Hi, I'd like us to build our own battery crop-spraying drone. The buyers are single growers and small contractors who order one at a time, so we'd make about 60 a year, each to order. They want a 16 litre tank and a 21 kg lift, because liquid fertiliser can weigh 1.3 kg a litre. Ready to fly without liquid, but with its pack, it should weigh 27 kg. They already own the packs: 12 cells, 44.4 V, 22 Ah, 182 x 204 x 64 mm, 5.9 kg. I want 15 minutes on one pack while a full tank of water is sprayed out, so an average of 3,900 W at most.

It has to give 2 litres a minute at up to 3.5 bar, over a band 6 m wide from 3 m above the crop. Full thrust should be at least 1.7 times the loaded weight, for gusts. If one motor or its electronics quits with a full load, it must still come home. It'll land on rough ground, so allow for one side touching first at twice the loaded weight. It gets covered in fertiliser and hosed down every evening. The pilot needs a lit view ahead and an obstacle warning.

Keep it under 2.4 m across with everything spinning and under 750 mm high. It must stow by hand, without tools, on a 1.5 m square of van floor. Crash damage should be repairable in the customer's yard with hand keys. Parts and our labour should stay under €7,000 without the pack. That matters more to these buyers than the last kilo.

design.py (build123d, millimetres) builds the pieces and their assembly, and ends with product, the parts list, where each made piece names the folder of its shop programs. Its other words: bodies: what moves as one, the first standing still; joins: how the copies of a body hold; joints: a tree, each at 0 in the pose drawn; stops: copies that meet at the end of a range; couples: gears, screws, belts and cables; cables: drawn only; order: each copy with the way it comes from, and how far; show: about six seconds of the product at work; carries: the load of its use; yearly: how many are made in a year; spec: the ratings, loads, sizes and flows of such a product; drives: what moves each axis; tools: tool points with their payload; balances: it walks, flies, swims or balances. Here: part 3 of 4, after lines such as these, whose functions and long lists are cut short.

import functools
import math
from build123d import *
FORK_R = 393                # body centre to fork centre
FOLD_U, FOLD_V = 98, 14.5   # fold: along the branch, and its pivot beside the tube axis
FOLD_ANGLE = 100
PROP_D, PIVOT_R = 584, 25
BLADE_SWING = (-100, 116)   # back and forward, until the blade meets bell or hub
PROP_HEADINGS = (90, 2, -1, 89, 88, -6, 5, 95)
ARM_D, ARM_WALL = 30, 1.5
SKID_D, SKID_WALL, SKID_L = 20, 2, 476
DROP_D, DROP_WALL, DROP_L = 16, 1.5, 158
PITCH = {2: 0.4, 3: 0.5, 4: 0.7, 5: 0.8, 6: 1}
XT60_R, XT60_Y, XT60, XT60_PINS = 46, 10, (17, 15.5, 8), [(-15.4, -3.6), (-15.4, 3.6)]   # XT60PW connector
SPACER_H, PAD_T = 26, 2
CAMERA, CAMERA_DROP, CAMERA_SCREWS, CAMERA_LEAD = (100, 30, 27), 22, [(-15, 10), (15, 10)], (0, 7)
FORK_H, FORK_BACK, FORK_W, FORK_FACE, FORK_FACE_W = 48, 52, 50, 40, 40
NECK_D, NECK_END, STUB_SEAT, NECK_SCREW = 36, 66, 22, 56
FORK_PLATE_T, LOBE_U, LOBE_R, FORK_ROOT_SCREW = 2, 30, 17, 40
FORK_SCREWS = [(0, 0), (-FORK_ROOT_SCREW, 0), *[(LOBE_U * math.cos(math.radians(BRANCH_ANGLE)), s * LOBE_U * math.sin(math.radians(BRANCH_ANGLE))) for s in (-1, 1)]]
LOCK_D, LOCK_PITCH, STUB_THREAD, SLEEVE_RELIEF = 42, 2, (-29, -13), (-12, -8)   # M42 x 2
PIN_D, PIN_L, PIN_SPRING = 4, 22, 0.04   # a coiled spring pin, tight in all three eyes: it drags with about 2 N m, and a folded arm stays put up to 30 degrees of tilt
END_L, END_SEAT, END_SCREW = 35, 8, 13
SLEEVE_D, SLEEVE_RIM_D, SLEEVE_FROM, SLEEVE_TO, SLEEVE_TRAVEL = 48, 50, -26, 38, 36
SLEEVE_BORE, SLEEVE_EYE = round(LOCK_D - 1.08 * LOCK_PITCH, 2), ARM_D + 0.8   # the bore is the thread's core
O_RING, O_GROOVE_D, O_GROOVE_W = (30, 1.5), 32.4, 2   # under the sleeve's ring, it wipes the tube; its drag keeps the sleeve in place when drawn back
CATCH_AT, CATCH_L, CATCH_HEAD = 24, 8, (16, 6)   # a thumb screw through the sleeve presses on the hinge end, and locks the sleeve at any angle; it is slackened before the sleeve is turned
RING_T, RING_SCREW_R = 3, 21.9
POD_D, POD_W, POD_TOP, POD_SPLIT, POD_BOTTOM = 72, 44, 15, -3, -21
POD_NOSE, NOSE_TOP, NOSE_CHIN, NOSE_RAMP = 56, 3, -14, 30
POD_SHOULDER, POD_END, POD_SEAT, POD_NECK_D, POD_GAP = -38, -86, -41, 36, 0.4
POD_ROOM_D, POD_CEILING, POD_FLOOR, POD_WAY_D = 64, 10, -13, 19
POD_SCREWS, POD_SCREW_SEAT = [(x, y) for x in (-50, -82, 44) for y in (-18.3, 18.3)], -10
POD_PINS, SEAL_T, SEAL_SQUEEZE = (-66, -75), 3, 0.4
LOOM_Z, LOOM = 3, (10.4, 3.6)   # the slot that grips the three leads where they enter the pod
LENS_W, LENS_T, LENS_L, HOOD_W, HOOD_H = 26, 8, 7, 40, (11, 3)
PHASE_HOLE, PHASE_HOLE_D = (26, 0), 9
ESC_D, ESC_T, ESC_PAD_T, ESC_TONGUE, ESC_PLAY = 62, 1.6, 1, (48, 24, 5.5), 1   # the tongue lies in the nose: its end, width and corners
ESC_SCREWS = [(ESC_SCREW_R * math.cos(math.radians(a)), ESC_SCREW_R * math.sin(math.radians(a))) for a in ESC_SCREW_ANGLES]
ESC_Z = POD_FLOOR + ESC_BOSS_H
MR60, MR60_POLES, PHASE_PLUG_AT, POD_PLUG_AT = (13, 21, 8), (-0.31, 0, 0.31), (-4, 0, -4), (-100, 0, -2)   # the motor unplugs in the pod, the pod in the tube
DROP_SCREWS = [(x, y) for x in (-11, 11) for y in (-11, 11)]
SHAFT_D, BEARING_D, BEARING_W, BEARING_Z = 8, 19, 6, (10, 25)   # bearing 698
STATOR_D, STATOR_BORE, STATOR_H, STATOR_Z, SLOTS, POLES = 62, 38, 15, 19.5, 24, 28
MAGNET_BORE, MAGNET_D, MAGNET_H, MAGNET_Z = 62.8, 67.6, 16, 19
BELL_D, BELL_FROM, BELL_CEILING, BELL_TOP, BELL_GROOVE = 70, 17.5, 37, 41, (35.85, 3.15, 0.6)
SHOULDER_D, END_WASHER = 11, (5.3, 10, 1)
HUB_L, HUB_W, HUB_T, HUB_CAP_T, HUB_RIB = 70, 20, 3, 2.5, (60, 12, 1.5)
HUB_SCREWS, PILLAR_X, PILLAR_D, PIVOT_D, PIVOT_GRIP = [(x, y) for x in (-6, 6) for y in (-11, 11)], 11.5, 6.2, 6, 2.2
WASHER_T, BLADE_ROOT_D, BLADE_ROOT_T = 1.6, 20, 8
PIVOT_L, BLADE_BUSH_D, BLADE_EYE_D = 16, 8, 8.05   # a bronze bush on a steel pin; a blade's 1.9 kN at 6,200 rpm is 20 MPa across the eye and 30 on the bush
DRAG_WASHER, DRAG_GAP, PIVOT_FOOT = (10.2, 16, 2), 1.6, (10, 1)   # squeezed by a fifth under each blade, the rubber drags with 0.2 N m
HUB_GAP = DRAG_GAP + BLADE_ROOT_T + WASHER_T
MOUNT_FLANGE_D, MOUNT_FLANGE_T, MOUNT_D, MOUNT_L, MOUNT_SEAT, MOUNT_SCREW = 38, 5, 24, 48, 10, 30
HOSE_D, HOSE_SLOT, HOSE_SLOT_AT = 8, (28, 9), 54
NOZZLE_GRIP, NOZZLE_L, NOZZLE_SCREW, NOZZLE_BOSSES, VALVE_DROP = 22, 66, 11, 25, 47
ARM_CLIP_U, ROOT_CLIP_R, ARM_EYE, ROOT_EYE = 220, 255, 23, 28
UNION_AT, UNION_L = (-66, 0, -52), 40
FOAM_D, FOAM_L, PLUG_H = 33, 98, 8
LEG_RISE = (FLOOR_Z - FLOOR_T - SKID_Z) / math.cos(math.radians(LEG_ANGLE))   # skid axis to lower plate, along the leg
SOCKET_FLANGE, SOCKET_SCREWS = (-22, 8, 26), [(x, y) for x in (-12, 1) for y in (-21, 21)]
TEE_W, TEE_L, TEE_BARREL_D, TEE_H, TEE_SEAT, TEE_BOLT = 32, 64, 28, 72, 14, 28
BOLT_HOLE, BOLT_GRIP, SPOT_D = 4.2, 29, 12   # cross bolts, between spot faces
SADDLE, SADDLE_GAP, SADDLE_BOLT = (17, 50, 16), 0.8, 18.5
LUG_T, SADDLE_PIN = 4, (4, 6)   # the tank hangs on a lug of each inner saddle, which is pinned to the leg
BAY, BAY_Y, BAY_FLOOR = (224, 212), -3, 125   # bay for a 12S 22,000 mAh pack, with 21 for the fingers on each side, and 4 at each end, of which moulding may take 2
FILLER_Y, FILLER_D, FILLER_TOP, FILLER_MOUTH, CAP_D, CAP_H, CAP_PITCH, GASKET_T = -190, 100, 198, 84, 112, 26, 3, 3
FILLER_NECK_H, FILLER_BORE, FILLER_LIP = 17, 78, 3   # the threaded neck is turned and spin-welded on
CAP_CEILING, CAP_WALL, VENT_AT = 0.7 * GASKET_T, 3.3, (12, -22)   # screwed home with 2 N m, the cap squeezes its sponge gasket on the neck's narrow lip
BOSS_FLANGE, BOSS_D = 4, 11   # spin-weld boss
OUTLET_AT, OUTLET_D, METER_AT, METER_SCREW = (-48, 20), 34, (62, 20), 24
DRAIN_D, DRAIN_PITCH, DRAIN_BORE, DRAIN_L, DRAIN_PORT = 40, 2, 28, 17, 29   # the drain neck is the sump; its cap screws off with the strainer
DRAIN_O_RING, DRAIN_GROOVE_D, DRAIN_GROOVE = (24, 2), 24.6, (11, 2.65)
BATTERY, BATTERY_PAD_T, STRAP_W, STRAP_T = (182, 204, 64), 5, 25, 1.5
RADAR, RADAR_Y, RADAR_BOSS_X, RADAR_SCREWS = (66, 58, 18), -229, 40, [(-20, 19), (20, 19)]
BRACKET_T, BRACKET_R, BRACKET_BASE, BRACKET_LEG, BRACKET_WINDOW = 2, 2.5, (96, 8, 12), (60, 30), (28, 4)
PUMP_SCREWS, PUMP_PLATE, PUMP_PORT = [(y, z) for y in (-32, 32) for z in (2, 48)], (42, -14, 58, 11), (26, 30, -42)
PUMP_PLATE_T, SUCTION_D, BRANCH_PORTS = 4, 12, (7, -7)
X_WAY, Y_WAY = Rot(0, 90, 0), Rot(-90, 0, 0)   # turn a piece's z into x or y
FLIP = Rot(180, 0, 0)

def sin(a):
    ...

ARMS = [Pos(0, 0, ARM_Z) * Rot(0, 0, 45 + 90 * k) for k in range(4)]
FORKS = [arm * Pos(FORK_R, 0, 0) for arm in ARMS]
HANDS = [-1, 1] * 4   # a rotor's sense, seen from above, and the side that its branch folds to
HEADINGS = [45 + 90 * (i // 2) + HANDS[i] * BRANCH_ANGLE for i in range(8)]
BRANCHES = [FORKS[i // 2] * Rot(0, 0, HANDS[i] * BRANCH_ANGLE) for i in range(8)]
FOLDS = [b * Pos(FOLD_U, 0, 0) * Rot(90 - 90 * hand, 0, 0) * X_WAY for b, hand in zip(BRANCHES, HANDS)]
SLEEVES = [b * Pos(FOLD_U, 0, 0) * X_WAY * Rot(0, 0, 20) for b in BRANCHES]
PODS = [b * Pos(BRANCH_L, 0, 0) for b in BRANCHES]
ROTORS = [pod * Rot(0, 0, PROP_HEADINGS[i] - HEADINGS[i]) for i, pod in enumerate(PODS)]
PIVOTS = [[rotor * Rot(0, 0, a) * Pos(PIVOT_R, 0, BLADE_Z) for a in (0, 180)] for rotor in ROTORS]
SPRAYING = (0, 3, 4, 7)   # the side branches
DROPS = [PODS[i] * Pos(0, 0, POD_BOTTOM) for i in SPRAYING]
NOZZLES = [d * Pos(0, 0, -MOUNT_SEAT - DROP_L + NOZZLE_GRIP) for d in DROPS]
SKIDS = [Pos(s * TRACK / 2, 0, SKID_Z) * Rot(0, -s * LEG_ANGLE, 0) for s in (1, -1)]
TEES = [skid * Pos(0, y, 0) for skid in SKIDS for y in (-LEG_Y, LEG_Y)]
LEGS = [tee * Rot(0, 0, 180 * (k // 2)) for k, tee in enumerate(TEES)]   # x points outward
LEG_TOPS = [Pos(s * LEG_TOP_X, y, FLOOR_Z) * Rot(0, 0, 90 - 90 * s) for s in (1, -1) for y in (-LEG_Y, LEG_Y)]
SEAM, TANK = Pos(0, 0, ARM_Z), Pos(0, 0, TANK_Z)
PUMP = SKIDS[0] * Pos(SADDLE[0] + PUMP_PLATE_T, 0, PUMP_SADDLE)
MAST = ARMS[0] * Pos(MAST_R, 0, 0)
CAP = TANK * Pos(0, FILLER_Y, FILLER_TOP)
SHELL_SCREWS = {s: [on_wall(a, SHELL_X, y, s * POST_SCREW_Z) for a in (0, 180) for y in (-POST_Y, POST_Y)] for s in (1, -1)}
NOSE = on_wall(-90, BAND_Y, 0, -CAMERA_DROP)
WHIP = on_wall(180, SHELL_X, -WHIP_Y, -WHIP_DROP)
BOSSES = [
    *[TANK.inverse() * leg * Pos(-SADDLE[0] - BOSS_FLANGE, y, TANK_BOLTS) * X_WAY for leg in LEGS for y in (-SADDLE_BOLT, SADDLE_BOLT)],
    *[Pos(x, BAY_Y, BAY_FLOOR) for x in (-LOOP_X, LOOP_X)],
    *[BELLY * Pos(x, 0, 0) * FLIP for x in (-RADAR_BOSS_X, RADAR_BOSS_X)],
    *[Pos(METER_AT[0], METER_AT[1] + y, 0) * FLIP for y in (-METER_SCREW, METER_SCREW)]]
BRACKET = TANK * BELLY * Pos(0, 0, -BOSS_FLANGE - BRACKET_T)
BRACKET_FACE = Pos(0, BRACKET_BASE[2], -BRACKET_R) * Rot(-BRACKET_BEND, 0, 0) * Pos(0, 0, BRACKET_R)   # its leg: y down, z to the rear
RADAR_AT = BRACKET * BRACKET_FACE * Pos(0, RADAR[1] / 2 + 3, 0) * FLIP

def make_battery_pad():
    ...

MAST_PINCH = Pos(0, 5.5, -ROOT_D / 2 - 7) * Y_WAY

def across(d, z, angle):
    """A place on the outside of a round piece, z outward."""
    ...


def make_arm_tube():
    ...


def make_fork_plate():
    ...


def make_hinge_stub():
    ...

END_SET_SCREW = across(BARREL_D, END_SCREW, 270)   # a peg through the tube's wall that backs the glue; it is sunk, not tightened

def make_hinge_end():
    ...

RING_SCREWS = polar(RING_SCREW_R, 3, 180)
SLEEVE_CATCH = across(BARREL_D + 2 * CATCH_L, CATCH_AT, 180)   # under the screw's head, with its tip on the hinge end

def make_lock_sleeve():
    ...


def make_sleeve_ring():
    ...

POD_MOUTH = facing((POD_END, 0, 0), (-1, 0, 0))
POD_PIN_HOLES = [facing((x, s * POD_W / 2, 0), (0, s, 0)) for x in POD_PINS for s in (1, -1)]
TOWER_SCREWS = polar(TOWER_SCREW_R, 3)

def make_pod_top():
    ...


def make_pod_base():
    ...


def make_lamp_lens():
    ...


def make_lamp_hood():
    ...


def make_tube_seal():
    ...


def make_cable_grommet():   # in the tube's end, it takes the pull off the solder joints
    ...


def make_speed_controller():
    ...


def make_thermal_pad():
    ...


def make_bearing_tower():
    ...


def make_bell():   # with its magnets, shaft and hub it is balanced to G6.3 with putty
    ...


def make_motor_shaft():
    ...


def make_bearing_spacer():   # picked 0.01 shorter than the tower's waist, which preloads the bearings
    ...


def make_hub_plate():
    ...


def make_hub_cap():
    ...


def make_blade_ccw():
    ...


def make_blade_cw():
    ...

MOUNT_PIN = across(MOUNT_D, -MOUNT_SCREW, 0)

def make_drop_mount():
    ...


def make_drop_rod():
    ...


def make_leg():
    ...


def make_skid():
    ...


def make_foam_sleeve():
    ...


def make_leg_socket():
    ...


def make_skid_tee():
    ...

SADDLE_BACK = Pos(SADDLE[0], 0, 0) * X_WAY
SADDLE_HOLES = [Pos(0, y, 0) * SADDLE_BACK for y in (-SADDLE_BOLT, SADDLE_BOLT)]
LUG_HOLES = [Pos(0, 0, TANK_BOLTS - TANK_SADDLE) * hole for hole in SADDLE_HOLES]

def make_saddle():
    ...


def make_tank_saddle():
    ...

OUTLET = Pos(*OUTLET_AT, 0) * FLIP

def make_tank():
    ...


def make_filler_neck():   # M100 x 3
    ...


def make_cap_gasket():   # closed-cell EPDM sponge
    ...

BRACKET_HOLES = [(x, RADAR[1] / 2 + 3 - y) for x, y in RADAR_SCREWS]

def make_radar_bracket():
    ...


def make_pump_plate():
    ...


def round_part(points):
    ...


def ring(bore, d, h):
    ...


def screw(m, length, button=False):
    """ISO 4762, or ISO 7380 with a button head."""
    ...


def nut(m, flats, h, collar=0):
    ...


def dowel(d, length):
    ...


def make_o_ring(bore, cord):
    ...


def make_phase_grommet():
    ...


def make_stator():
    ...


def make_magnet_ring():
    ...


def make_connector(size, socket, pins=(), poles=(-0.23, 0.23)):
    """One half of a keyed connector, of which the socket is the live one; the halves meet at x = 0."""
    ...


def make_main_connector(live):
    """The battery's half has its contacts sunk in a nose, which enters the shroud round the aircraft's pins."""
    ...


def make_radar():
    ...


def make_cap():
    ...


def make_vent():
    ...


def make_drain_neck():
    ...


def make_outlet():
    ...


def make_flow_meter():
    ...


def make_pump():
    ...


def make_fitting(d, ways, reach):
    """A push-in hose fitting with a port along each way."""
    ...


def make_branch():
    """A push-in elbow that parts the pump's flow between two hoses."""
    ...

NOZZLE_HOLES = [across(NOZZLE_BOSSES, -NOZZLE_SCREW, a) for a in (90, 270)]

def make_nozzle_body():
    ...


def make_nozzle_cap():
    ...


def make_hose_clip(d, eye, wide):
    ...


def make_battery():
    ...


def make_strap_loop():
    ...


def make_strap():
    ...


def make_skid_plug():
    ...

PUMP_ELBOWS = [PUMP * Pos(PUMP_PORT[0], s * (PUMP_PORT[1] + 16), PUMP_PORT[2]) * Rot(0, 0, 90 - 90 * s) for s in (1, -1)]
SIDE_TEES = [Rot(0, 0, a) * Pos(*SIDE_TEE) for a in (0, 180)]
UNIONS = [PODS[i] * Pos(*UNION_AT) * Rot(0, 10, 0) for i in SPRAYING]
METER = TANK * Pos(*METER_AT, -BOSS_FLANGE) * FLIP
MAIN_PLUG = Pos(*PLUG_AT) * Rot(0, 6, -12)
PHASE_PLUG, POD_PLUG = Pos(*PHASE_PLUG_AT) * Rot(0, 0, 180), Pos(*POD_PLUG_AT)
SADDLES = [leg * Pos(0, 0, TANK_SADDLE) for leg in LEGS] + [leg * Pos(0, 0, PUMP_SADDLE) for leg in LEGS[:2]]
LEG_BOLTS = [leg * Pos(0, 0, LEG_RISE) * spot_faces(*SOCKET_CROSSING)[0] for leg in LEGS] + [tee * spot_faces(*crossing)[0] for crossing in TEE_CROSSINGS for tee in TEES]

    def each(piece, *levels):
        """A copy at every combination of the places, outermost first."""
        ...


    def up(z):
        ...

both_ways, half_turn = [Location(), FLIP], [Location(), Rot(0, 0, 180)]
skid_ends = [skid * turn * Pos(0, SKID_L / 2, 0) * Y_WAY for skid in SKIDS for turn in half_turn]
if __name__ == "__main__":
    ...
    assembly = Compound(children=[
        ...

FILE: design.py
        *each(make_fork_plate(), FORKS, both_ways, up(FORK_H / 2)),  # Fork plate
        *each(screw(4, 8, True), FORKS, both_ways, FORK_SCREWS, up(FORK_H / 2 + FORK_PLATE_T)),  # Fork screw
        *each(make_hinge_stub(), FOLDS),  # Hinge stub
        *each(screw(4, 8, True), FOLDS, across(NECK_D, NECK_SCREW - FOLD_U, 90)),  # Stub screw
        *each(make_hinge_end(), FOLDS),  # Hinge end
        *each(dowel(PIN_D + PIN_SPRING, PIN_L), FOLDS, Pos(-PIN_L / 2, FOLD_V, 0) * X_WAY),  # Hinge pin
        *each(make_o_ring(*O_RING), SLEEVES, up(SLEEVE_TO - O_GROOVE_W / 2)),  # Sleeve O-ring
        *each(round_part([(0, -6), (1.5, -6), (2, -5.5), (2, 0), (1.1, 0), (1.1, -2.3), (0, -2.3)]), FOLDS, END_SET_SCREW * up(-0.3)),  # Tube screw
        *each(make_lock_sleeve(), SLEEVES),  # Lock sleeve
        *each(make_sleeve_ring(), SLEEVES, up(SLEEVE_TO)),  # Sleeve ring
        *each(screw(2, 8), SLEEVES, RING_SCREWS, up(SLEEVE_TO + RING_T)),  # Ring screw
        *each(round_part([(0, -CATCH_L), (1.5, -CATCH_L), (2, 0.5 - CATCH_L), (2, 0), (CATCH_HEAD[0] / 2, 0), (CATCH_HEAD[0] / 2, CATCH_HEAD[1]), (0, CATCH_HEAD[1])]), SLEEVES, SLEEVE_CATCH),  # Sleeve catch
        *each(make_arm_tube(), FOLDS, up(END_SEAT)),  # Arm tube
        *each(make_hose_clip(ARM_D, ARM_EYE, 8), [BRANCHES[i] for i in SPRAYING], (ARM_CLIP_U, 0, 0)),  # Arm clip
        *each(make_tube_seal(), PODS, POD_MOUTH, up(-SEAL_SQUEEZE)),  # Tube seal
        *each(make_cable_grommet(), PODS, Pos(POD_SEAT - SEAL_T - 1, 0, 0) * X_WAY),  # Cable grommet
        *each(make_connector(XT60, True), PODS, POD_PLUG),  # Pod socket
        *each(make_connector(XT60, False), PODS, POD_PLUG),  # Pod plug
        *each(make_pod_top(), PODS),  # Pod top
        *each(make_pod_base(), PODS),  # Pod base
        *each(screw(3, 12), PODS, POD_SCREWS, up(POD_SCREW_SEAT) * FLIP),  # Pod screw
        *each(screw(3, 10, True), PODS, POD_PIN_HOLES),  # Pod pin screw
        *each(make_lamp_lens(), PODS, (POD_NOSE, 0, POD_SPLIT - LENS_T)),  # Lamp lens
        *each(make_lamp_hood(), PODS, up(NOSE_TOP)),  # Lamp hood
        *each(make_thermal_pad(), PODS, up(POD_FLOOR)),  # Thermal pad
        *each(make_speed_controller(), PODS, up(ESC_Z)),  # Speed controller
        *each(screw(3, 6), PODS, ESC_SCREWS, up(ESC_Z + ESC_T)),  # Board screw
        *each(make_connector(MR60, True, poles=MR60_POLES), PODS, PHASE_PLUG),  # Phase socket
        *each(make_connector(MR60, False, poles=MR60_POLES), PODS, PHASE_PLUG),  # Phase plug
        *each(make_phase_grommet(), PODS, (*PHASE_HOLE, POD_CEILING)),  # Phase grommet
        *each(make_bearing_tower(), PODS),  # Bearing tower
        *each(screw(3, 12), PODS, TOWER_SCREWS, up(POD_CEILING) * FLIP),  # Tower screw
        *each(make_stator(), PODS, up(STATOR_Z)),  # Stator
        *each(ring(12, BEARING_D, BEARING_W), PODS, [up(z) for z in BEARING_Z]),  # Bearing outer ring
        *each(ring(SHAFT_D, 11.5, BEARING_W), ROTORS, [up(z) for z in BEARING_Z]),  # Bearing inner ring
        *each(make_motor_shaft(), ROTORS),  # Motor shaft
        *each(make_bearing_spacer(), ROTORS, up(BEARING_Z[0] + BEARING_W)),  # Bearing spacer
        *each(ring(*END_WASHER), ROTORS, up(BEARING_Z[0]) * FLIP),  # Shaft washer
        *each(screw(5, 8, True), ROTORS, up(BEARING_Z[0] - END_WASHER[2]) * FLIP),  # Shaft screw
        *each(make_bell(), ROTORS),  # Bell
        *each(make_magnet_ring(), ROTORS, up(MAGNET_Z)),  # Magnet ring
        *each(make_hub_plate(), ROTORS, up(BELL_TOP)),  # Hub plate
        *each(screw(3, 10), ROTORS, HUB_SCREWS, up(BELL_TOP + HUB_T)),  # Hub screw
        *each(dowel(PIVOT_D, PIVOT_L), ROTORS, half_turn, (PIVOT_R, 0, BELL_TOP + HUB_T + HUB_GAP + PIVOT_GRIP - PIVOT_L)),  # Blade pin
        *each(ring(PIVOT_D + 0.05, BLADE_BUSH_D, BLADE_ROOT_T), sum(PIVOTS, []), up(-BLADE_ROOT_T / 2)),  # Blade bush
        *each(ring(*DRAG_WASHER), sum(PIVOTS, []), up(-(BLADE_ROOT_T + DRAG_GAP + DRAG_WASHER[2]) / 2)),  # Friction washer
        *each(ring(6.4, 12, WASHER_T), sum(PIVOTS, []), up(BLADE_ROOT_T / 2)),  # Blade washer
        *each(make_blade_cw(), sum(PIVOTS[0::2], [])),  # Blade CW
        *each(make_blade_ccw(), sum(PIVOTS[1::2], [])),  # Blade CCW
        *each(make_hub_cap(), ROTORS, up(BELL_TOP + HUB_T + HUB_GAP)),  # Hub cap
        *each(screw(3, 10, True), ROTORS, half_turn, (PILLAR_X, 0, BELL_TOP + HUB_T + HUB_GAP + HUB_CAP_T + HUB_RIB[2])),  # Hub cap screw
        *each(make_drop_mount(), DROPS),  # Drop mount
        *each(screw(3, 10), DROPS, DROP_SCREWS, up(-MOUNT_FLANGE_T - 0.5) * FLIP),  # Mount screw
        *each(ring(3.2, 7, 0.5), DROPS, DROP_SCREWS, up(-MOUNT_FLANGE_T) * FLIP),  # Mount washer
        *each(make_drop_rod(), DROPS, up(-MOUNT_SEAT)),  # Drop rod
        *each(screw(3, 6, True), DROPS, MOUNT_PIN),  # Rod screw
        *each(make_nozzle_body(), NOZZLES),  # Nozzle body
        *each(screw(3, 6, True), NOZZLES, NOZZLE_HOLES),  # Nozzle screw
        *each(make_nozzle_cap(), NOZZLES, up(-NOZZLE_L)),  # Nozzle cap
        *each(make_fitting(HOSE_D, [(1, 0, 0), (-1, 0, 0)], UNION_L / 2), UNIONS),  # Hose union
        *each(make_fitting(HOSE_D, [(0, 1, 0), (0, -1, 0), (0, 0, -1)], 20), SIDE_TEES),  # Hose tee
        *each(make_leg_socket(), LEGS, up(LEG_RISE)),  # Leg socket
        *each(screw(4, 10, True), LEG_TOPS, SOCKET_SCREWS),  # Socket screw
        *each(make_leg(), LEGS, up(TEE_SEAT)),  # Leg
        *each(screw(4, 35, True), LEG_BOLTS),  # Leg bolt
        *each(nut(4, 7, 3.2, 1.8), LEG_BOLTS, up(-BOLT_GRIP) * FLIP),  # Leg nut
        *each(make_skid_tee(), TEES),  # Skid tee

        *each(make_skid(), SKIDS, Pos(0, -SKID_L / 2, 0) * Y_WAY),  # Skid
        *each(make_foam_sleeve(), skid_ends, up(-FOAM_L)),  # Foam sleeve
        *each(make_skid_plug(), skid_ends),  # Skid plug
        *each(make_saddle(), SADDLES + [saddle * half_turn[1] for saddle in SADDLES[4:]]),  # Saddle
        *each(make_tank_saddle(), SADDLES[:4], half_turn[1]),  # Tank saddle
        *each(dowel(*SADDLE_PIN), SADDLES[:4], half_turn[1], SADDLE_BACK * FLIP),  # Saddle pin
        *each(screw(5, 30), SADDLES[:4], SADDLE_HOLES),  # Saddle bolt
        *each(screw(5, 12), SADDLES[:4], half_turn[1], LUG_HOLES, up(-LUG_T) * FLIP),  # Tank bolt
        TANK * make_tank(),  # Tank-1
        *each(round_part([(0, -10), (BOSS_D / 2, -10), (BOSS_D / 2, 0), (8, 0), (8, BOSS_FLANGE), (2.5, BOSS_FLANGE), (2.5, -8), (0, -8)]), TANK, BOSSES),  # Tank boss
        CAP * make_filler_neck(),  # Filler neck-1
        CAP * make_cap(),  # Filler cap-1
        CAP * make_cap_gasket(),  # Cap gasket-1
        CAP * Pos(*VENT_AT, CAP_CEILING + CAP_WALL) * Rot(0, 0, 64) * make_vent(),  # Cap vent-1
        TANK * OUTLET * make_drain_neck(),  # Drain neck-1
        TANK * OUTLET * make_outlet(),  # Tank outlet-1
        TANK * OUTLET * up(DRAIN_GROOVE[0] + DRAIN_GROOVE[1] / 2) * make_o_ring(*DRAIN_O_RING),  # Outlet O-ring-1
        METER * make_flow_meter(),  # Flow meter-1
        *each(screw(5, 10, True), [METER * Pos(0, y, 3) for y in (-METER_SCREW, METER_SCREW)] + [BRACKET * Pos(x, 0, 0) * FLIP for x in (-RADAR_BOSS_X, RADAR_BOSS_X)]),  # Boss screw
        BRACKET * make_radar_bracket(),  # Radar bracket-1
        RADAR_AT * make_radar(),  # Radar-1
        *each(screw(4, 8, True), BRACKET * BRACKET_FACE, BRACKET_HOLES, up(BRACKET_T)),  # Radar screw
        PUMP * Pos(-PUMP_PLATE_T, 0, 0) * Plane.YZ.location * make_pump_plate(),  # Pump plate-1
        *each(screw(5, 45), SADDLES[4:], SADDLE_HOLES, up(PUMP_PLATE_T)),  # Pump plate bolt
        *each(nut(5, 8, 4.7, 1.5), SADDLES[4:], SADDLE_HOLES, up(-2 * SADDLE[0]) * FLIP),  # Pump plate nut
        PUMP * make_pump(),  # Pump-1
        PUMP * Pos(PUMP_PORT[0], 0, 0) * round_part([(0, -11.9), (4, -11.9), (4, 6.1), (15, 6.1), (15, 55.9), (4, 55.9), (4, 61), (0, 61)]),  # Pump rotor-1
        *each(screw(4, 8, True), PUMP, [Pos(4, *p) * X_WAY for p in PUMP_SCREWS]),  # Pump screw
        PUMP_ELBOWS[0] * make_fitting(SUCTION_D, [(0, -1, 0), (0, 0, -1)], 20),  # Inlet elbow-1
        PUMP_ELBOWS[1] * make_branch(),  # Outlet elbow-1
        TANK * Pos(0, BAY_Y, BAY_FLOOR) * make_battery_pad(),  # Battery pad-1
        TANK * Pos(0, BAY_Y, BAY_FLOOR + BATTERY_PAD_T) * make_battery(),  # Battery-1
        *each(make_strap_loop(), TANK, BOSSES[8:10], up(BOSS_FLANGE)),  # Strap loop
        TANK * Pos(0, BAY_Y, 0) * make_strap(),  # Battery strap-1
        MAIN_PLUG * make_main_connector(False),  # Main plug-1
        MAIN_PLUG * make_main_connector(True),  # Battery plug-1
    ])

# ---------------------------------------------------------------- product
ALU, STRONG = "aluminium 6061-T6", "aluminium 7075-T6"
BLACK, SLATE, CARBON = "#1d1e21 anodised", "#2a2c30 anodised", "#36383c anodised"


def made(folder, material=ALU, finish=BLACK, **more):
    return {"folder": folder, "material": material, "finish": finish, **more}


def unit(name, material, grams, finish="black plastic", **more):
    return {"bought": name, "material": material, "grams": grams, "finish": finish, **more}


def standard(name, finish="stainless steel"):
    return {"bought": name, "finish": finish}


def thread(d, start, end, male=False, pitch=None):
    return {"male": male, "d": d, "pitch": pitch or PITCH[d], "from": list(start), "to": list(end)}


MOTOR, PUMP_UNIT, CAMERA_UNIT = "frameless outrunner motor 6215, 180 rpm/V, 44.4 V 2200 W", "brushless motor and driver with diaphragm pump head, 44.4 V 60 W, 5 L/min, 3.5 bar", "camera with two lamps, 12 V 6 W"
SEAM_STRIP = "cut length of self-adhesive EPDM T-profile 7 x 3"
PIECES = {
    "Lower plate": made("lower_plate", finish=CARBON), "Upper plate": made("upper_plate", finish=CARBON), "Deck": made("deck", finish=CARBON),
    "Arm clamp": made("arm_clamp"), "Side post": made("side_post"),
    "Canopy": made("canopy", "ABS", "white plastic"), "Lower shell": made("lower_shell", "ABS", "white plastic"),
    "Distribution board": made("distribution_board", "FR4", "green plastic"), "Speed controller": made("speed_controller", "FR4", "green plastic"),
    "Controller pad": made("controller_pad", "foam", "grey plastic"), "Module pad": made("module_pad", "foam", "grey plastic"), "Battery pad": made("battery_pad", "foam", "grey plastic"),
    "Mast foot": made("mast_foot", "PA12", "black plastic"), "Mast": made("mast", STRONG),
    "Root tube": made("root_tube", finish=CARBON), "Arm tube": made("arm_tube", finish=CARBON),
    "Fork": made("fork", finish=SLATE), "Fork plate": made("fork_plate", finish=SLATE),
    "Hinge stub": made("hinge_stub", STRONG, threads=[thread(LOCK_D, (0, 0, STUB_THREAD[0]), (0, 0, STUB_THREAD[1]), True, LOCK_PITCH)]), "Hinge end": made("hinge_end", STRONG),
    "Lock sleeve": made("lock_sleeve", finish=SLATE, threads=[thread(LOCK_D, (0, 0, SLEEVE_FROM), (0, 0, SLEEVE_RELIEF[0]), False, LOCK_PITCH), thread(4, (-SLEEVE_D / 2, 0, CATCH_AT), (-SLEEVE_BORE / 2, 0, CATCH_AT))]), "Sleeve ring": made("sleeve_ring"),
    "Tube seal": made("tube_seal", "rubber EPDM", "black rubber"), "Pod top": made("pod_top"), "Pod base": made("pod_base"),
    "Lamp lens": made("lamp_lens", "acrylic", "#dfe3e3 plastic"), "Lamp hood": made("lamp_hood", "PA12", "#39495c plastic"),
    "Thermal pad": made("thermal_pad", "silicone", "grey plastic"), "Bearing tower": made("bearing_tower"), "Bearing spacer": made("bearing_spacer", STRONG, "aluminium"), "Bell": made("bell"),
    "Motor shaft": made("motor_shaft", "stainless steel 420", "stainless steel"), "Hub plate": made("hub_plate", STRONG), "Hub cap": made("hub_cap", STRONG),
    "Blade CW": made("blade_cw", "PA6-GF30", "#3d4047 plastic"), "Blade CCW": made("blade_ccw", "PA6-GF30", "#3d4047 plastic"),
    "Drop mount": made("drop_mount"), "Drop rod": made("drop_rod", finish=CARBON),
    "Leg socket": made("leg_socket"), "Leg": made("leg", finish=CARBON), "Skid tee": made("skid_tee"), "Skid": made("skid", finish="aluminium"),
    "Foam sleeve": made("foam_sleeve", "foam", "#2b2b2d plastic"), "Saddle": made("saddle"), "Tank saddle": made("tank_saddle"), "Floor seal": made("floor_seal", "foam", "#2b2b2d plastic"),
    "Tank": made("tank", "HDPE", "#e8e8ea plastic"), "Filler neck": made("filler_neck", "HDPE", "#e8e8ea plastic", threads=[thread(FILLER_D, (0, 0, -FILLER_NECK_H), (0, 0, -2), True, CAP_PITCH)]),
    "Camera gasket": made("camera_gasket", "rubber EPDM", "black rubber"), "Cable grommet": made("cable_grommet", "rubber EPDM", "black rubber"),
    "Cap gasket": made("cap_gasket", "foam", "black rubber"), "Radar bracket": made("radar_bracket", "aluminium 5052-H32", "aluminium"), "Pump plate": made("pump_plate", finish=CARBON),
    # Every screw that has no lock nut is set with medium threadlocker, which is not listed; only the sleeve catches stay dry, since they are turned by hand
    "Clinch nut": standard("CLINCH M4"), "Root dowel": standard("ISO2338 6x8"), "Clamp bolt": standard("ISO4762 M4x55"), "Post screw": standard("ISO7380 M3x8"),
    "Shell screw": standard("ISO7380 M3x8"), "Board standoff": standard("STANDOFF M4x14"), "Deck screw": standard("ISO7380 M4x8"), "Camera screw": standard("ISO7380 M3x8"),
    "Antenna nut": standard("ISO4035 M6"), "Mast screw": standard("ISO4762 M3x16"), "Mast nut": standard("ISO10511 M3"), "Fork screw": standard("ISO7380 M4x8"),
    "Stub screw": standard("ISO7380 M4x8"), "Sleeve O-ring": standard("ORING 30x1.5", "black rubber"), "Tube screw": standard("ISO4026 M4x6"), "Ring screw": standard("ISO4762 M2x8"),
    "Pod screw": standard("ISO4762 M3x12"), "Pod pin screw": standard("ISO7380 M3x10"), "Board screw": standard("ISO4762 M3x6"), "Tower screw": standard("ISO4762 M3x12"),
    "Bearing outer ring": standard("BEARING 698"), "Bearing inner ring": standard("BEARING 698"), "Hub screw": standard("ISO4762 M3x10"),
    "Blade washer": standard("NYLON M6", "black plastic"), "Hub cap screw": standard("ISO7380 M3x10"), "Mount screw": standard("ISO4762 M3x10"), "Mount washer": standard("ISO7089 M3"), "Rod screw": standard("ISO7380 M3x6"),
    "Nozzle screw": standard("ISO7380 M3x6"), "Socket screw": standard("ISO7380 M4x10"), "Leg bolt": standard("ISO7380 M4x35"), "Leg nut": standard("ISO10511 M4"), "Tank bolt": standard("ISO4762 M5x12"),
    "Boss screw": standard("ISO7380 M5x10"), "Radar screw": standard("ISO7380 M4x8"), "Pump plate bolt": standard("ISO4762 M5x45"), "Pump plate nut": standard("ISO7040 M5"),
    "Pump screw": standard("ISO7380 M4x8"), "Key screw": standard("ISO7380 M5x8"), "Shaft washer": standard("ISO7089 M5"), "Shaft screw": standard("ISO7380 M5x8"), "Blade pin": standard("ISO2338 6x16"),
    "Saddle pin": standard("ISO2338 4x6"), "Saddle bolt": standard("ISO4762 M5x30"), "Outlet O-ring": standard("ORING 24x2", "black rubber"),
    "Blade bush": unit("plain bronze bush 6 x 8 x 8", "phosphor bronze", 1.5, "bronze"),
    "Side seal": unit(SEAM_STRIP, "rubber EPDM", 2, "#dfe3e3 rubber"), "End seal": unit(SEAM_STRIP + ", long", "rubber EPDM", 2.5, "#dfe3e3 rubber"),
    "Tube bush": unit("open nylon bush for a 36 mm bore", "PA6", 1), "Phase grommet": unit("three-way rubber cable seal for a 9 mm hole", "rubber", 0.3, "black rubber"),
    "Pod socket": unit("XT60 cable socket with three signal contacts, 60 A", "PA6", 5, "yellow plastic"), "Pod plug": unit("XT60 cable plug with three signal contacts, 60 A", "PA6", 4, "yellow plastic"),
    "Phase socket": unit("MR60 three-pole cable socket, 60 A rms", "PA6", 4, "yellow plastic"), "Phase plug": unit("MR60 three-pole cable plug, 60 A rms", "PA6", 3, "yellow plastic"),
    "Friction washer": unit("silicone rubber washer 10.2 x 16 x 2, 40 Shore A", "silicone", 0.2, "black rubber"),
    "Hinge pin": unit("heavy-duty coiled spring pin 4 x 22, ISO 8748, hardened stainless", "stainless steel 420", 1.6, "stainless steel"),
    "Sleeve catch": unit("knurled thumb screw M4 x 8 with 16 mm nylon head and locking patch", "PA6", 3, "#c23b2e plastic", threads=[thread(4, (0, 0, 0), (0, 0, -CATCH_L), True)]),
    "Stator": unit(MOTOR, "copper", 215, "copper"), "Magnet ring": unit(MOTOR, "steel", 58, "steel"),
    "Shell washer": unit("EPDM sealing washer 3 x 7 x 1", "rubber", 0.1, "black rubber"), "Antenna washer": unit("EPDM sealing washer 6 x 10 x 1", "rubber", 0.1, "black rubber"),
    "Grommet": unit("rubber grommet for a 24 mm hole in a 2 mm wall", "rubber", 2, "black rubber"), "Plate grommet": unit("push-in rubber bush for a 24 mm hole in a 4 mm wall", "rubber", 2, "black rubber"),
    "Root collar": unit("rubber grommet for 40 mm tube", "rubber", 8, "black rubber"),
    "Arm socket": unit("XT60PW board socket, 60 A", "PA6", 5, "yellow plastic"), "Arm plug": unit("XT60 cable plug, 60 A", "PA6", 4, "yellow plastic"),
    "Main plug": unit("cable plug with shrouded 10 mm pins, 250 A, 500 A for 10 s", "PA6", 32, "#d9b23a plastic"),
    "Battery plug": unit("anti-spark cable socket with sunk 10 mm contacts, 250 A, 500 A for 10 s", "PA6", 34, "#d9b23a plastic"),
    "Deck spacer": unit("hexagon spacer M4 x 26, male and female", "aluminium", 3, "red paint", threads=[thread(4, (0, 0, 0), (0, 0, -8), True), thread(4, (0, 0, SPACER_H), (0, 0, SPACER_H - 8))]),
    "Flight controller": unit("flight controller with gyros, accelerometers, barometer and a stop input that gates its motor outputs, 5 V 2 W", "aluminium", 65, BLACK),
    "Power module": unit("power module, 11 to 60 V in, 5 V 3 A and 12 V 2 A out", "aluminium", 35, BLACK),
    "Receiver": unit("2.4 GHz control, telemetry and video receiver with a stop output, 12 V 2 W", "aluminium", 25, BLACK), "Bus hub": unit("CAN and signal hub, 12 V 0.5 W", "ABS", 18),
    "Camera": unit(CAMERA_UNIT, "ABS", 70, threads=[thread(3, (*p, 0), (*p, 8)) for p in CAMERA_SCREWS]), "Headlamp": unit(CAMERA_UNIT, "PC", 1, "#e6e6e0 plastic"),
    "Rod antenna": unit("2.4 GHz swivel rod antenna", "ABS", 10, threads=[thread(6, (0, 0, 0), (0, 0, -8), True)]),
    "Satellite antenna": unit("satellite receiver with compass, 5 V 0.5 W", "ABS", 45, "white plastic"),
    "Radar": unit("24 GHz obstacle radar, CAN, 12 V 2 W", "ABS", 90, threads=[thread(4, (*p, 0), (*p, 8)) for p in RADAR_SCREWS]),
    "Root clip": unit("hose clip for 40 mm tube", "PA6", 2), "Arm clip": unit("hose clip for 30 mm tube", "PA6", 2),
    "Nozzle body": unit("nozzle body with diaphragm check valve, 8 mm push-in, two M3 brass inserts", "acetal", 35,
                        threads=[thread(3, (0, s * NOZZLE_BOSSES / 2, -NOZZLE_SCREW), (0, s * DROP_D / 2, -NOZZLE_SCREW)) for s in (-1, 1)]),
    "Nozzle cap": unit("quarter-turn nozzle cap with 110-015 flat-fan tip", "acetal", 8, "#149c70 plastic"),
    # Unions and tees hang on the hoses that they grip, and on nothing else
    "Hose union": unit("push-in union, 8 mm", "acetal", 8), "Hose tee": unit("push-in tee, 8 mm", "acetal", 12),
    "Inlet elbow": unit("push-in elbow, 12 mm", "acetal", 16, "#2a5fd0 plastic"), "Outlet elbow": unit("push-in branch elbow, 12 mm to 2 x 8 mm", "acetal", 20, "#2a5fd0 plastic"),
    "Skid plug": unit("ribbed tube plug, 20 mm", "rubber", 6, "black rubber"),
    "Tank boss": unit("blind spin-weld boss with M5 brass insert", "HDPE", 4, "#e8e8ea plastic", threads=[thread(5, (0, 0, BOSS_FLANGE), (0, 0, -8))]),
    "Filler cap": unit("tank cap, 100 x 3 thread", "PP", 55, "#1484dc plastic", threads=[thread(FILLER_D, (0, 0, 1 - FILLER_NECK_H), (0, 0, 0), False, CAP_PITCH)]),
    "Cap vent": unit("barbed breather plug with tethered cover", "silicone", 3, "#dfe8f2 plastic"),
    "Drain neck": unit("spin-weld drain neck, 40 x 2 thread", "HDPE", 14, "#e8e8ea plastic", threads=[thread(DRAIN_D, (0, 0, 3), (0, 0, DRAIN_L), True, DRAIN_PITCH)]),
    "Tank outlet": unit("drain cap with 50 mesh strainer and 12 mm push-in swivel elbow", "PP", 32, threads=[thread(DRAIN_D, (0, 0, 5), (0, 0, DRAIN_L), False, DRAIN_PITCH)]),
    "Flow meter": unit("turbine flow meter, 5 V, 0.3 to 10 L/min", "acetal", 45),
    "Pump": unit(PUMP_UNIT, "PA6", 300), "Pump rotor": unit(PUMP_UNIT, "steel", 90, "steel"),
    "Battery": unit("lithium polymer battery 12S 44.4 V 22000 mAh 25C, with slow 250 A fuse, protection board and thermistor", "aluminium", 5900, "#c9cacd plastic"),
    "Strap loop": unit("nylon strap loop, 25 mm, on an M5 stud", "PA6-GF30", 5, threads=[thread(5, (0, 0, 0), (0, 0, -9), True)]),
    "Battery strap": unit("cinch strap with buckle, 25 mm", "fabric", 20, flexible=True),
}


def at(place, *p):
    return [round(v, 3) for v in (place * Pos(*(p or (0, 0, 0)))).position]


def way(place, *v):
    return [round(c, 5) for c in (place * Pos(Vector(v).normalized())).position - place.position]


def the(piece, i=0, count=1):
    """The copies of a piece that belong to the i-th of several like groups."""
    return [f"{piece}-{i * count + k + 1}" for k in range(count)]


def one(piece, i=0):
    return f"{piece}-{i + 1}"


def blade(i, k):
    return one("Blade CCW" if HANDS[i] > 0 else "Blade CW", i // 2 * 2 + k)


def pick(i, counts):
    return [copy for piece, count in counts.items() for copy in the(piece, i, count)]


UP, DOWN, HERE = [0, 0, 1], [0, 0, -1], Location()
ARM_COPIES = {"Hinge end": 1, "Tube screw": 1, "Arm tube": 1, "Tube seal": 1, "Cable grommet": 1, "Pod top": 1, "Pod base": 1, "Pod screw": 6, "Pod pin screw": 4, "Lamp lens": 1, "Lamp hood": 1,
              "Thermal pad": 1, "Speed controller": 1, "Board screw": 3, "Bearing tower": 1, "Tower screw": 3, "Stator": 1, "Bearing outer ring": 2,
              "Pod socket": 1, "Pod plug": 1, "Phase socket": 1, "Phase plug": 1, "Phase grommet": 1}
DROP_COPIES = {"Arm clip": 1, "Drop mount": 1, "Mount screw": 4, "Mount washer": 4, "Drop rod": 1, "Rod screw": 1, "Nozzle body": 1, "Nozzle screw": 2, "Nozzle cap": 1, "Hose union": 1}
ROTOR_COPIES = {"Bearing inner ring": 2, "Motor shaft": 1, "Bearing spacer": 1, "Shaft washer": 1, "Shaft screw": 1, "Bell": 1, "Magnet ring": 1, "Hub plate": 1, "Hub screw": 4, "Blade pin": 2,
                "Friction washer": 2, "Blade washer": 2, "Hub cap": 1, "Hub cap screw": 2}
SLEEVE_TURN = 360 * SLEEVE_TRAVEL / LOCK_PITCH


def stowed(i):
    """Both blades swung back along the arm, and the sleeve drawn off the fold."""
    inward = 1 if sin(HEADINGS[i] + 180 - PROP_HEADINGS[i]) > 0 else -1
    return {f"blade {i + 1}a": 90 * inward, f"blade {i + 1}b": -90 * inward, f"sleeve {i + 1}.turn": SLEEVE_TURN}


BODIES, JOINTS, COUPLES, STOPS, DRIVES, JOINS = {"frame": ["Lower plate-1"]}, [], [], [], [], []
for i in range(8):
    n = i + 1
    BODIES[f"arm {n}"] = pick(i, ARM_COPIES) + (pick(SPRAYING.index(i), DROP_COPIES) if i in SPRAYING else [])
    BODIES[f"sleeve {n}"] = pick(i, {"Lock sleeve": 1, "Sleeve O-ring": 1, "Sleeve ring": 1, "Ring screw": 3, "Sleeve catch": 1})
    BODIES[f"rotor {n}"] = pick(i, ROTOR_COPIES)
    JOINTS += [
        {"name": f"fold {n}", "type": "hinge", "on": "frame", "moves": f"arm {n}", "at": at(FOLDS[i], 0, FOLD_V, 0), "axis": [0, 0, HANDS[i]], "range": [0, FOLD_ANGLE], "after": stowed(i),
         "holds_by": [one("Hinge pin", i), one("Hinge end", i)]},
        # On its arm the sleeve turns and slides; the stub's thread leads it for seven turns, and it is slid the rest of the way
        {"name": f"sleeve {n}", "type": "turn-slide", "on": f"arm {n}", "moves": f"sleeve {n}", "at": at(SLEEVES[i]), "axis": way(SLEEVES[i], 0, 0, 1), "range": {"slide": [0, SLEEVE_TRAVEL], "turn": [0, SLEEVE_TURN]}},
        {"name": f"rotor {n}", "type": "hinge", "on": f"arm {n}", "moves": f"rotor {n}", "at": at(PODS[i], 0, 0, STATOR_Z), "axis": UP}]
    COUPLES.append({"follows": f"sleeve {n}.slide", "drive": f"sleeve {n}.turn", "ratio": LOCK_PITCH / 360, "between": [one("Lock sleeve", i), one("Hinge stub", i)]})
    STOPS += [{"joint": f"fold {n}", "at": a, "between": [one("Hinge end", i), one("Hinge stub", i)]} for a in (0, FOLD_ANGLE)]
    DRIVES.append({"joint": f"rotor {n}", "by": [one("Stator", i), one("Magnet ring", i)], "rated": 2, "peak": 3.5, "speed": 37200})
    for k, side in enumerate("ab"):
        BODIES[f"blade {n}{side}"] = [blade(i, k), one("Blade bush", 2 * i + k)]
        JOINS += [[one("Blade bush", 2 * i + k), blade(i, k), "glue"], [one("Blade pin", 2 * i + k), one("Hub plate", i), "press"]]
        JOINTS.append({"name": f"blade {n}{side}", "type": "hinge", "on": f"rotor {n}", "moves": f"blade {n}{side}", "at": at(PIVOTS[i][k]), "axis": UP,
                       "range": sorted(HANDS[i] * a for a in BLADE_SWING), "holds_by": [one("Friction washer", 2 * i + k), blade(i, k)]})
    JOINS += [[one(a, i), one(b, i), how] for a, b, how in (
        ("Hinge pin", "Hinge stub", "press"), ("Arm tube", "Hinge end", "glue"), ("Tube seal", "Arm tube", "press"), ("Lamp lens", "Pod base", "glue"),
        ("Lamp hood", "Pod top", "glue"), ("Stator", "Bearing tower", "glue"), ("Magnet ring", "Bell", "glue"), ("Motor shaft", "Bell", "press"), ("Phase grommet", "Pod top", "press"),
        ("Cable grommet", "Arm tube", "press"), ("Arm plug", "Arm socket", "press"), ("Pod plug", "Pod socket", "press"), ("Phase plug", "Phase socket", "press"))]   # a plug is held by its sprung contacts and pulls out by hand
    JOINS += [[one("Hinge stub", i), one("Fork", i // 2), "glue"], [one("Arm socket", i), "Distribution board-1", "solder"]]
    JOINS += [[copy, one("Bearing tower", i), "press"] for copy in the("Bearing outer ring", i, 2)]
BODIES["cap"], BODIES["pump rotor"] = ["Filler cap-1", "Cap gasket-1", "Cap vent-1"], ["Pump rotor-1"]
JOINTS += [{"name": "cap", "type": "screw", "on": "frame", "moves": "cap", "at": at(CAP), "axis": UP, "pitch": CAP_PITCH, "range": [0, 2880], "comes_out": True},   # five turns, then it lifts off
           {"name": "pump", "type": "hinge", "on": "frame", "moves": "pump rotor", "at": at(PUMP, PUMP_PORT[0], 0, 0), "axis": way(PUMP, 0, 0, 1)}]
DRIVES.append({"joint": "pump", "by": ["Pump-1", "Pump rotor-1"], "rated": 0.15, "peak": 0.3, "speed": 18000})
for k in range(4):
    JOINS += [[one(a, k), one(b, k), how] for a, b, how in (
        ("Root tube", "Fork", "glue"), ("Root collar", "Root tube", "press"), ("Root clip", "Root tube", "clamp"), ("Tube bush", "Root tube", "press"), ("Saddle pin", "Tank saddle", "press"),
        ("Drop rod", "Drop mount", "glue"), ("Nozzle cap", "Nozzle body", "press"))]   # the cap locks by a quarter turn
    JOINS += [[one("Arm clip", k), one("Arm tube", SPRAYING[k]), "clamp"], [one("Board standoff", k), "Lower plate-1", "press"],
              [one("Foam sleeve", k), one("Skid", k // 2), "press"], [one("Skid plug", k), one("Skid", k // 2), "press"]]
JOINS += [[copy, "Lower plate-1", "press"] for copy in the("Clinch nut", 0, 16)] + [[copy, "Tank-1", "weld"] for copy in [*the("Tank boss", 0, len(BOSSES)), "Drain neck-1", "Filler neck-1"]]   # spin-welded
JOINS += [[copy, one("Arm clamp", k), "press"] for k in range(8) for copy in the("Root dowel", k, 2)]
JOINS += [[copy, wall, "snap"] for piece, wall in (("Grommet", "Lower shell-1"), ("Plate grommet", "Lower plate-1")) for copy in the(piece, 0, 2)]
JOINS += [[one("Module pad", k), other, "glue"] for k, module in enumerate(("Power module-1", "Receiver-1", "Bus hub-1")) for other in (module, "Lower plate-1")]
JOINS += [[copy, "Lower shell-1", "glue"] for piece in ("Side seal", "End seal") for copy in the(piece, 0, 2)] + [["Floor seal-1", "Lower plate-1", "glue"]]
JOINS += [["Controller pad-1", "Deck-1", "glue"], ["Controller pad-1", "Flight controller-1", "glue"], ["Mast foot-1", "Root tube-1", "clamp"], ["Mast-1", "Mast foot-1", "glue"],
          ["Satellite antenna-1", "Mast-1", "glue"], ["Cap vent-1", "Filler cap-1", "snap"], ["Cap gasket-1", "Filler cap-1", "press"],
          ["Inlet elbow-1", "Pump-1", "press"], ["Outlet elbow-1", "Pump-1", "press"],   # a toothed collet and an O-ring grip each stem
          ["Battery pad-1", "Battery-1", "glue"], ["Battery pad-1", "Tank-1", "rests"],   # the strap draws the pack down on its pad
          ["Battery strap-1", "Strap loop-1", "tie"], ["Battery strap-1", "Strap loop-2", "tie"],   # each end is sewn round its loop
          ["Battery plug-1", "Main plug-1", "press"]]   # pulled apart by hand


# ---------------------------------------------------------------- order of assembly
def put(copies, place=None, direction=(0, 0, 1), travel=30):
    step = {"put": copies if isinstance(copies, list) else [copies]}
    return step if place is None else {**step, "from": way(place, *direction), "travel": travel}


def group(name, *steps):
    return {"group": name, "steps": list(steps)}


def bearing(i, k):
    return [one("Bearing outer ring", 2 * i + k), one("Bearing inner ring", 2 * i + k)]


def branch_steps(i):
    """Builds motor, pod and folding branch i."""
    n, pod, fold = i + 1, PODS[i], FOLDS[i]
    clip = [put(one("Arm clip", SPRAYING.index(i)), fold, travel=260)] if i in SPRAYING else []
    return [
        group(f"bell {n}", put(one("Bell", i)), put(one("Magnet ring", i), HERE, DOWN), put(one("Motor shaft", i), HERE, DOWN, 40), put(one("Hub plate", i), HERE, UP), put(the("Hub screw", i, 4), HERE, UP),
              put(the("Blade pin", i, 2), HERE, UP)),
        group(f"motor {n}", put(one("Bearing tower", i)), put(bearing(i, 0), HERE, DOWN), put(one("Bearing spacer", i), HERE, UP), put(bearing(i, 1), HERE, UP), put(one("Stator", i), HERE, UP),
              put(f"@bell {n}", HERE, UP, 40), put(one("Shaft washer", i), HERE, DOWN), put(one("Shaft screw", i), HERE, DOWN)),
        group(f"pod top {n}", put(one("Pod top", i)), put(one("Lamp hood", i), HERE, UP), put(one("Phase grommet", i), HERE, UP), put(f"@motor {n}", HERE, UP), put(the("Tower screw", i, 3), HERE, DOWN)),
        group(f"pod base {n}", put(one("Pod base", i)), put(one("Lamp lens", i), HERE, UP), put(one("Thermal pad", i), HERE, UP), put(one("Speed controller", i), HERE, UP), put(the("Board screw", i, 3), HERE, UP),
              put(one("Phase socket", i), HERE, UP), put(one("Phase plug", i), pod, (-1, 0, 0), 8)),
        group(f"pod {n}", put(f"@pod top {n}"), put(f"@pod base {n}", HERE, DOWN), put(the("Pod screw", i, 6)[4:], HERE, DOWN)),
        group(f"pod plug {n}", put(one("Pod socket", i)), put(one("Pod plug", i), pod, (1, 0, 0), 10)),
        group(f"branch {n}", put(one("Hinge stub", i)), put(one("Hinge end", i), fold), put(one("Hinge pin", i), HERE, UP, 35), put(one("Arm tube", i), fold, travel=40),
              put(one("Tube screw", i), fold * END_SET_SCREW), *[put(one(piece, i), fold, travel=390) for piece in ("Lock sleeve", "Sleeve O-ring", "Sleeve ring")],
              put(the("Ring screw", i, 3), fold), put(one("Sleeve catch", i), SLEEVES[i] * SLEEVE_CATCH), *clip, put(one("Tube seal", i), fold, travel=55),
              put(f"@pod plug {n}", fold, travel=80), put(one("Cable grommet", i), fold), put(f"@pod {n}", fold, travel=55),
              put(the("Pod pin screw", i, 4)[0::2], pod, (0, 1, 0)), put(the("Pod pin screw", i, 4)[1::2], pod, (0, -1, 0)), put(the("Pod screw", i, 6)[:4], HERE, DOWN))]


def arm_steps(k):
    """Builds forked arm k from its two branches."""
    plates, screws, arm = the("Fork plate", k, 2), the("Fork screw", k, 8), ARMS[k]
    mast = [put("Mast foot-1", arm, (-1, 0, 0), 140), put("Mast screw-1", MAST * MAST_PINCH), put("Mast nut-1", MAST * MAST_PINCH, DOWN)] if k == 0 else []
    branches = [step for i in (2 * k, 2 * k + 1) for step in (put(f"@branch {i + 1}", FOLDS[i], travel=50), put(one("Stub screw", i), FOLDS[i], (0, 1, 0)))]
    return [*branch_steps(2 * k), *branch_steps(2 * k + 1),
            group(f"arm {k + 1}", put(one("Fork", k)), put(one("Root tube", k), arm, (-1, 0, 0), 55), put(plates[0], HERE, UP), put(screws[:4], HERE, UP), put(plates[1], HERE, DOWN), put(screws[4:], HERE, DOWN),
                  *branches, put(one("Root clip", k), arm, (-1, 0, 0), 200), *mast, put(one("Root collar", k), arm, (-1, 0, 0), 115), put(one("Tube bush", k), arm, (-1, 0, 0)))]


def cross_bolts(*numbers):
    return [step for k in numbers for step in (put(one("Leg bolt", k), LEG_BOLTS[k], UP, 40), put(one("Leg nut", k), LEG_BOLTS[k], DOWN, 10))]


def saddle_steps(k):
    """Pins and clamps the tank's saddle to leg k."""
    return [group(f"saddle {k + 1}", put(one("Tank saddle", k)), put(one("Saddle pin", k), SADDLES[k], (-1, 0, 0))), put(f"@saddle {k + 1}", SADDLES[k], (-1, 0, 0), 20),
            put(one("Saddle", k), SADDLES[k], (1, 0, 0), 20), put(the("Saddle bolt", k, 2), SADDLES[k], (1, 0, 0), 40)]


def skid_steps(s):
    skid, ends = SKIDS[s], ((0, 1, 0), (0, -1, 0))
    return group(f"skid {s + 1}", put(one("Skid", s)), put(one("Skid tee", 2 * s), skid, ends[1], 210), put(one("Skid tee", 2 * s + 1), skid, ends[0], 210), *cross_bolts(8 + 2 * s, 9 + 2 * s),
                 *[put(one(piece, 2 * s + k), skid, ends[k], 110) for piece in ("Foam sleeve", "Skid plug") for k in (0, 1)])


def drop_steps(j):
    drop = DROPS[j]
    return [group(f"drop {j + 1}", put(one("Drop rod", j)), put(one("Nozzle body", j), HERE, DOWN), *[put(copy, drop, (0, s, 0)) for copy, s in zip(the("Nozzle screw", j, 2), (1, -1))], put(one("Nozzle cap", j), HERE, DOWN)),
            put(one("Drop mount", j), HERE, DOWN), put(the("Mount washer", j, 4), HERE, DOWN, 55), put(the("Mount screw", j, 4), HERE, DOWN, 60), put(f"@drop {j + 1}", HERE, DOWN, 45),
            put(one("Rod screw", j), drop, (1, 0, 0)), put(one("Hose union", j), HERE, DOWN)]


ORDER = [
    put("Lower plate-1"), put(the("Clinch nut", 0, 16), HERE, DOWN), put(the("Board standoff", 0, 4), HERE, DOWN), put(the("Side post", 0, 4), HERE, UP), put(the("Post screw", 1, 4), HERE, DOWN),
    put(the("Plate grommet", 0, 2), HERE, UP), put("Floor seal-1", HERE, DOWN),
    group("camera", put(["Camera-1", "Headlamp-1", "Headlamp-2"])),
    group("lower shell", put("Lower shell-1"), put(the("Grommet", 0, 2), HERE, DOWN), put("Camera gasket-1", NOSE), put("@camera", NOSE), put(the("Camera screw", 0, 2), NOSE, DOWN),
          put(the("Side seal", 0, 2) + the("End seal", 0, 2), HERE, UP)),
    put("@lower shell", HERE, DOWN, 70), *[put(one(piece, 4 + k), SHELL_SCREWS[-1][k]) for k in range(4) for piece in ("Shell washer", "Shell screw")],
    put("Antenna washer-1", WHIP), put("Rod antenna-1", WHIP), put("Antenna nut-1", WHIP, DOWN, 12),
    put(the("Leg socket", 0, 4), HERE, DOWN, 40), put(the("Socket screw", 0, 16), HERE, UP),
    group("distribution board", put("Distribution board-1"), put(the("Arm socket", 0, 8), HERE, UP)),
    put("@distribution board", HERE, UP), put(the("Deck spacer", 0, 4), HERE, UP),
    put(the("Module pad", 0, 3), HERE, UP), put(["Power module-1", "Receiver-1", "Bus hub-1"], HERE, UP),
    *[step for k in (1, 3, 5, 7) for step in (group(f"clamp {k + 1}", put(one("Arm clamp", k)), put(the("Root dowel", k, 2), HERE, DOWN)), put(f"@clamp {k + 1}", HERE, UP))],
    *[step for k in range(4) for step in (*arm_steps(k), put(f"@arm {k + 1}", HERE, UP, 60))],
    *[{"put": the("Arm plug", k, 2), "path": [[round(8 * c, 3) for c in way(ARMS[k], 1, 0, 0)], [0, 0, 45]]} for k in range(4)],
    put(the("Arm clamp", 0, 8)[0::2], HERE, UP), *[put(the("Root dowel", k, 2), HERE, UP) for k in (0, 2, 4, 6)], put("Deck-1", HERE, UP), put(the("Deck screw", 0, 4), HERE, UP), put("Upper plate-1", HERE, UP),
    put(the("Key screw", 0, 4), HERE, UP), put(the("Clamp bolt", 0, 16), HERE, UP, 65), put(the("Post screw", 0, 4), HERE, UP), put("Controller pad-1", HERE, UP), put("Flight controller-1", HERE, UP),
    *[step for k in range(4) for step in (put(one("Leg", k), LEGS[k], DOWN, 50), *cross_bolts(k))],
    *[step for s in (0, 1) for step in (skid_steps(s), put(f"@skid {s + 1}", SKIDS[s], DOWN, 65), *cross_bolts(4 + 2 * s, 5 + 2 * s))],
    group("radar", put("Radar bracket-1"), put("Radar-1", RADAR_AT), put(the("Radar screw", 0, 2), RADAR_AT, DOWN)),
    group("outlet", put("Tank outlet-1"), put("Outlet O-ring-1", HERE, UP, 45)),
    group("tank", put("Tank-1"), *[put(one("Tank boss", k), boss) for k, boss in enumerate(BOSSES)], put("Drain neck-1", HERE, DOWN), put("Filler neck-1", HERE, UP), put(the("Strap loop", 0, 2), HERE, UP),
          put("@outlet", HERE, DOWN, 50), put("Flow meter-1", HERE, DOWN), put(the("Boss screw", 0, 2), HERE, DOWN), put("@radar", BRACKET, DOWN), put(the("Boss screw", 1, 2), BRACKET, DOWN)),
    *[step for k in range(4) for step in saddle_steps(k)], put(the("Saddle", 2, 2), PUMP, (1, 0, 0), 20), put(the("Saddle", 3, 2), PUMP, (-1, 0, 0), 20),
    group("pump", put(["Pump-1", "Pump rotor-1"]), put("Inlet elbow-1", HERE, (0, 1, 0)), put("Outlet elbow-1", HERE, (0, -1, 0))),
    put("Pump plate-1", PUMP, (1, 0, 0)), put(the("Pump plate bolt", 0, 4), PUMP, (1, 0, 0), 55), put(the("Pump plate nut", 0, 4), PUMP, (-1, 0, 0), 10),
    put("@pump", PUMP, (1, 0, 0)), put(the("Pump screw", 0, 4), PUMP, (1, 0, 0), 55),
    {"put": ["@tank"], "path": [[0, 0, -10], [0, -340, 0]]}, *[put(the("Tank bolt", k, 2), SADDLES[k], (1, 0, 0), 55) for k in range(4)],
    *[step for j in range(4) for step in drop_steps(j)], put(the("Hose tee", 0, 2), HERE, DOWN, 10),
    put("Canopy-1", HERE, UP, 60), *[put(one(piece, k), SHELL_SCREWS[1][k]) for k in range(4) for piece in ("Shell washer", "Shell screw")], put("Mast-1", HERE, UP), put("Satellite antenna-1", HERE, UP),
    *[group(f"blade {2 * i + k + 1}", put(blade(i, k)), put(one("Blade bush", 2 * i + k), HERE, UP)) for i in range(8) for k in (0, 1)],
    put(the("Friction washer", 0, 16), HERE, UP), *[put(f"@blade {k + 1}", HERE, UP) for k in range(16)], put(the("Blade washer", 0, 16), HERE, UP),
    put(the("Hub cap", 0, 8), HERE, UP), put(the("Hub cap screw", 0, 16), HERE, UP),
    group("battery", put("Battery-1"), put("Battery pad-1", HERE, DOWN)), {"put": ["@battery"], "path": [[0, 0, 80], [0, -380, 0]]}, {"put": ["Battery strap-1"], "in_place": "threaded"},
    group("cap", put("Filler cap-1"), put("Cap gasket-1", HERE, DOWN), put("Cap vent-1", HERE, UP)), put("@cap", HERE, UP),
    put("Main plug-1", HERE, (0, -1, 0)), put("Battery plug-1", MAIN_PLUG, (1, 0, 0))]


# ---------------------------------------------------------------- cables and hoses
# Rail 44.4 V: battery, 22 Ah, 550 A, with a slow 250 A fuse, which bears 440 A for 20 s. Hover takes 66 A empty, 132 A with a full tank and 156 A at 48 kg; full thrust takes 440 A, for 10 s at most.
#   Two 6 AWG leads and the anti-spark main plug (250 A, 500 A for 10 s), which isolates everything, go to the distribution board; their lugs and screws are not drawn
#   Each motor: a 60 A fuse, an XT60 socket, a 12 AWG pair and the pod's plug feed its speed controller with 16 A in hover and 55 A at full thrust; three 14 AWG leads with a plug
#   and a service loop carry 66 A (54 A rms) to the stator (no encoder, no brake). A pod that fails blows its own fuse, and seven rotors fly on.
#   Each speed controller measures its current on a shunt, holds it to 66 A, trips at 80 A, and reports it to the flight controller, which holds the sum to 250 A after 10 s.
#   Pump: 1.5 A through a 5 A fuse, with its own driver. Power module: 1 A through a 3 A fuse.
# Rail 5 V, 3 A, from the power module: flight controller, and through it the satellite antenna and the flow meter.
# Rail 12 V, 2 A, from the power module through the bus hub: radar, receiver, camera and lamps.
# Signals: the flight controller sends pulse widths to the eight speed controllers and the pump, counts the flow meter, and reads radar and compass by CAN and the receiver by serial line.
# Stop: the handset's guarded switch works the receiver's stop output, whose own lead shuts the gate on the flight controller's motor outputs; a speed controller whose pulses end stops its motor.
def cable(d, finish, *points):
    """points: (body, place, position) and, where it matters, the direction there."""
    spots = [Vector(at(p[1], *p[2])) for p in points]
    through = []
    for k, p in enumerate(points):
        run = (spots[min(k + 1, len(spots) - 1)] - spots[k], spots[k] - spots[max(k - 1, 0)])
        mean = sum((v / v.length ** 2 for v in run if v.length), Vector())
        through.append([p[0], at(p[1], *p[2]), way(p[1], *p[3]) if len(p) > 3 else way(HERE, *mean)])
    return {"d": d, "finish": finish, "through": through}


def fixed(*points, place=HERE):
    return [("frame", place, p) if len(p) == 3 else ("frame", place, *p) for p in points]


def down_the_arm(i, side, height, contact):
    """From the root tube's mouth through fork and fold to a contact of the pod's socket."""
    arm, root, branch, hand, out = f"arm {i + 1}", ARMS[i // 2], BRANCHES[i], HANDS[i], (1, 0, 0)
    slack = [("frame", root, (130 + 45 * k, hand * (side + 4), height + 8 * (-1) ** k), out) for k in range(5)]
    waves = [(arm, branch, (FOLD_U + 58 + 34 * k, hand * (side - 2), height + 8 * (-1) ** k), out) for k in range(6)]   # drawn straight as the arm folds, or the pod is drawn off
    return [("frame", root, (88, hand * (side + 4), height - 2), out), *slack, ("frame", root, (FORK_R - 30, hand * (side + 3), height), out), ("frame", branch, (30, hand * (side - 2), height), out),
            ("frame", branch, (FOLD_U - 30, hand * (side - 2), height), out), (arm, branch, (FOLD_U + 30, hand * (side - 2), height), out), *waves,
            (arm, PODS[i] * POD_PLUG, (-XT60[0], contact, XT60[2] / 2), out)]


def into_the_pod(i, contact, *onward):
    """From the pod's plug through the grommet, and on to the speed controller."""
    arm, out = f"arm {i + 1}", (1, 0, 0)
    return [(arm, PODS[i] * POD_PLUG, (0.7 * XT60[0], contact, XT60[2] / 2), out), *[(arm, PODS[i], (x, contact, LOOM_Z), out) for x in (-60, -34)], *[(arm, PODS[i], *p) for p in onward]]


ESC_TOP = ESC_Z + ESC_T
ESC_SUPPLY, ESC_SIGNAL, ESC_PHASES = [(-22.5, 7.5), (-22.5, -7.5)], (-12.5, 7), [(20, -12), (20, 0), (20, 12)]

RED, DARK, CLEAR_HOSE = "red rubber", "black rubber", "clear"
CABLES = []
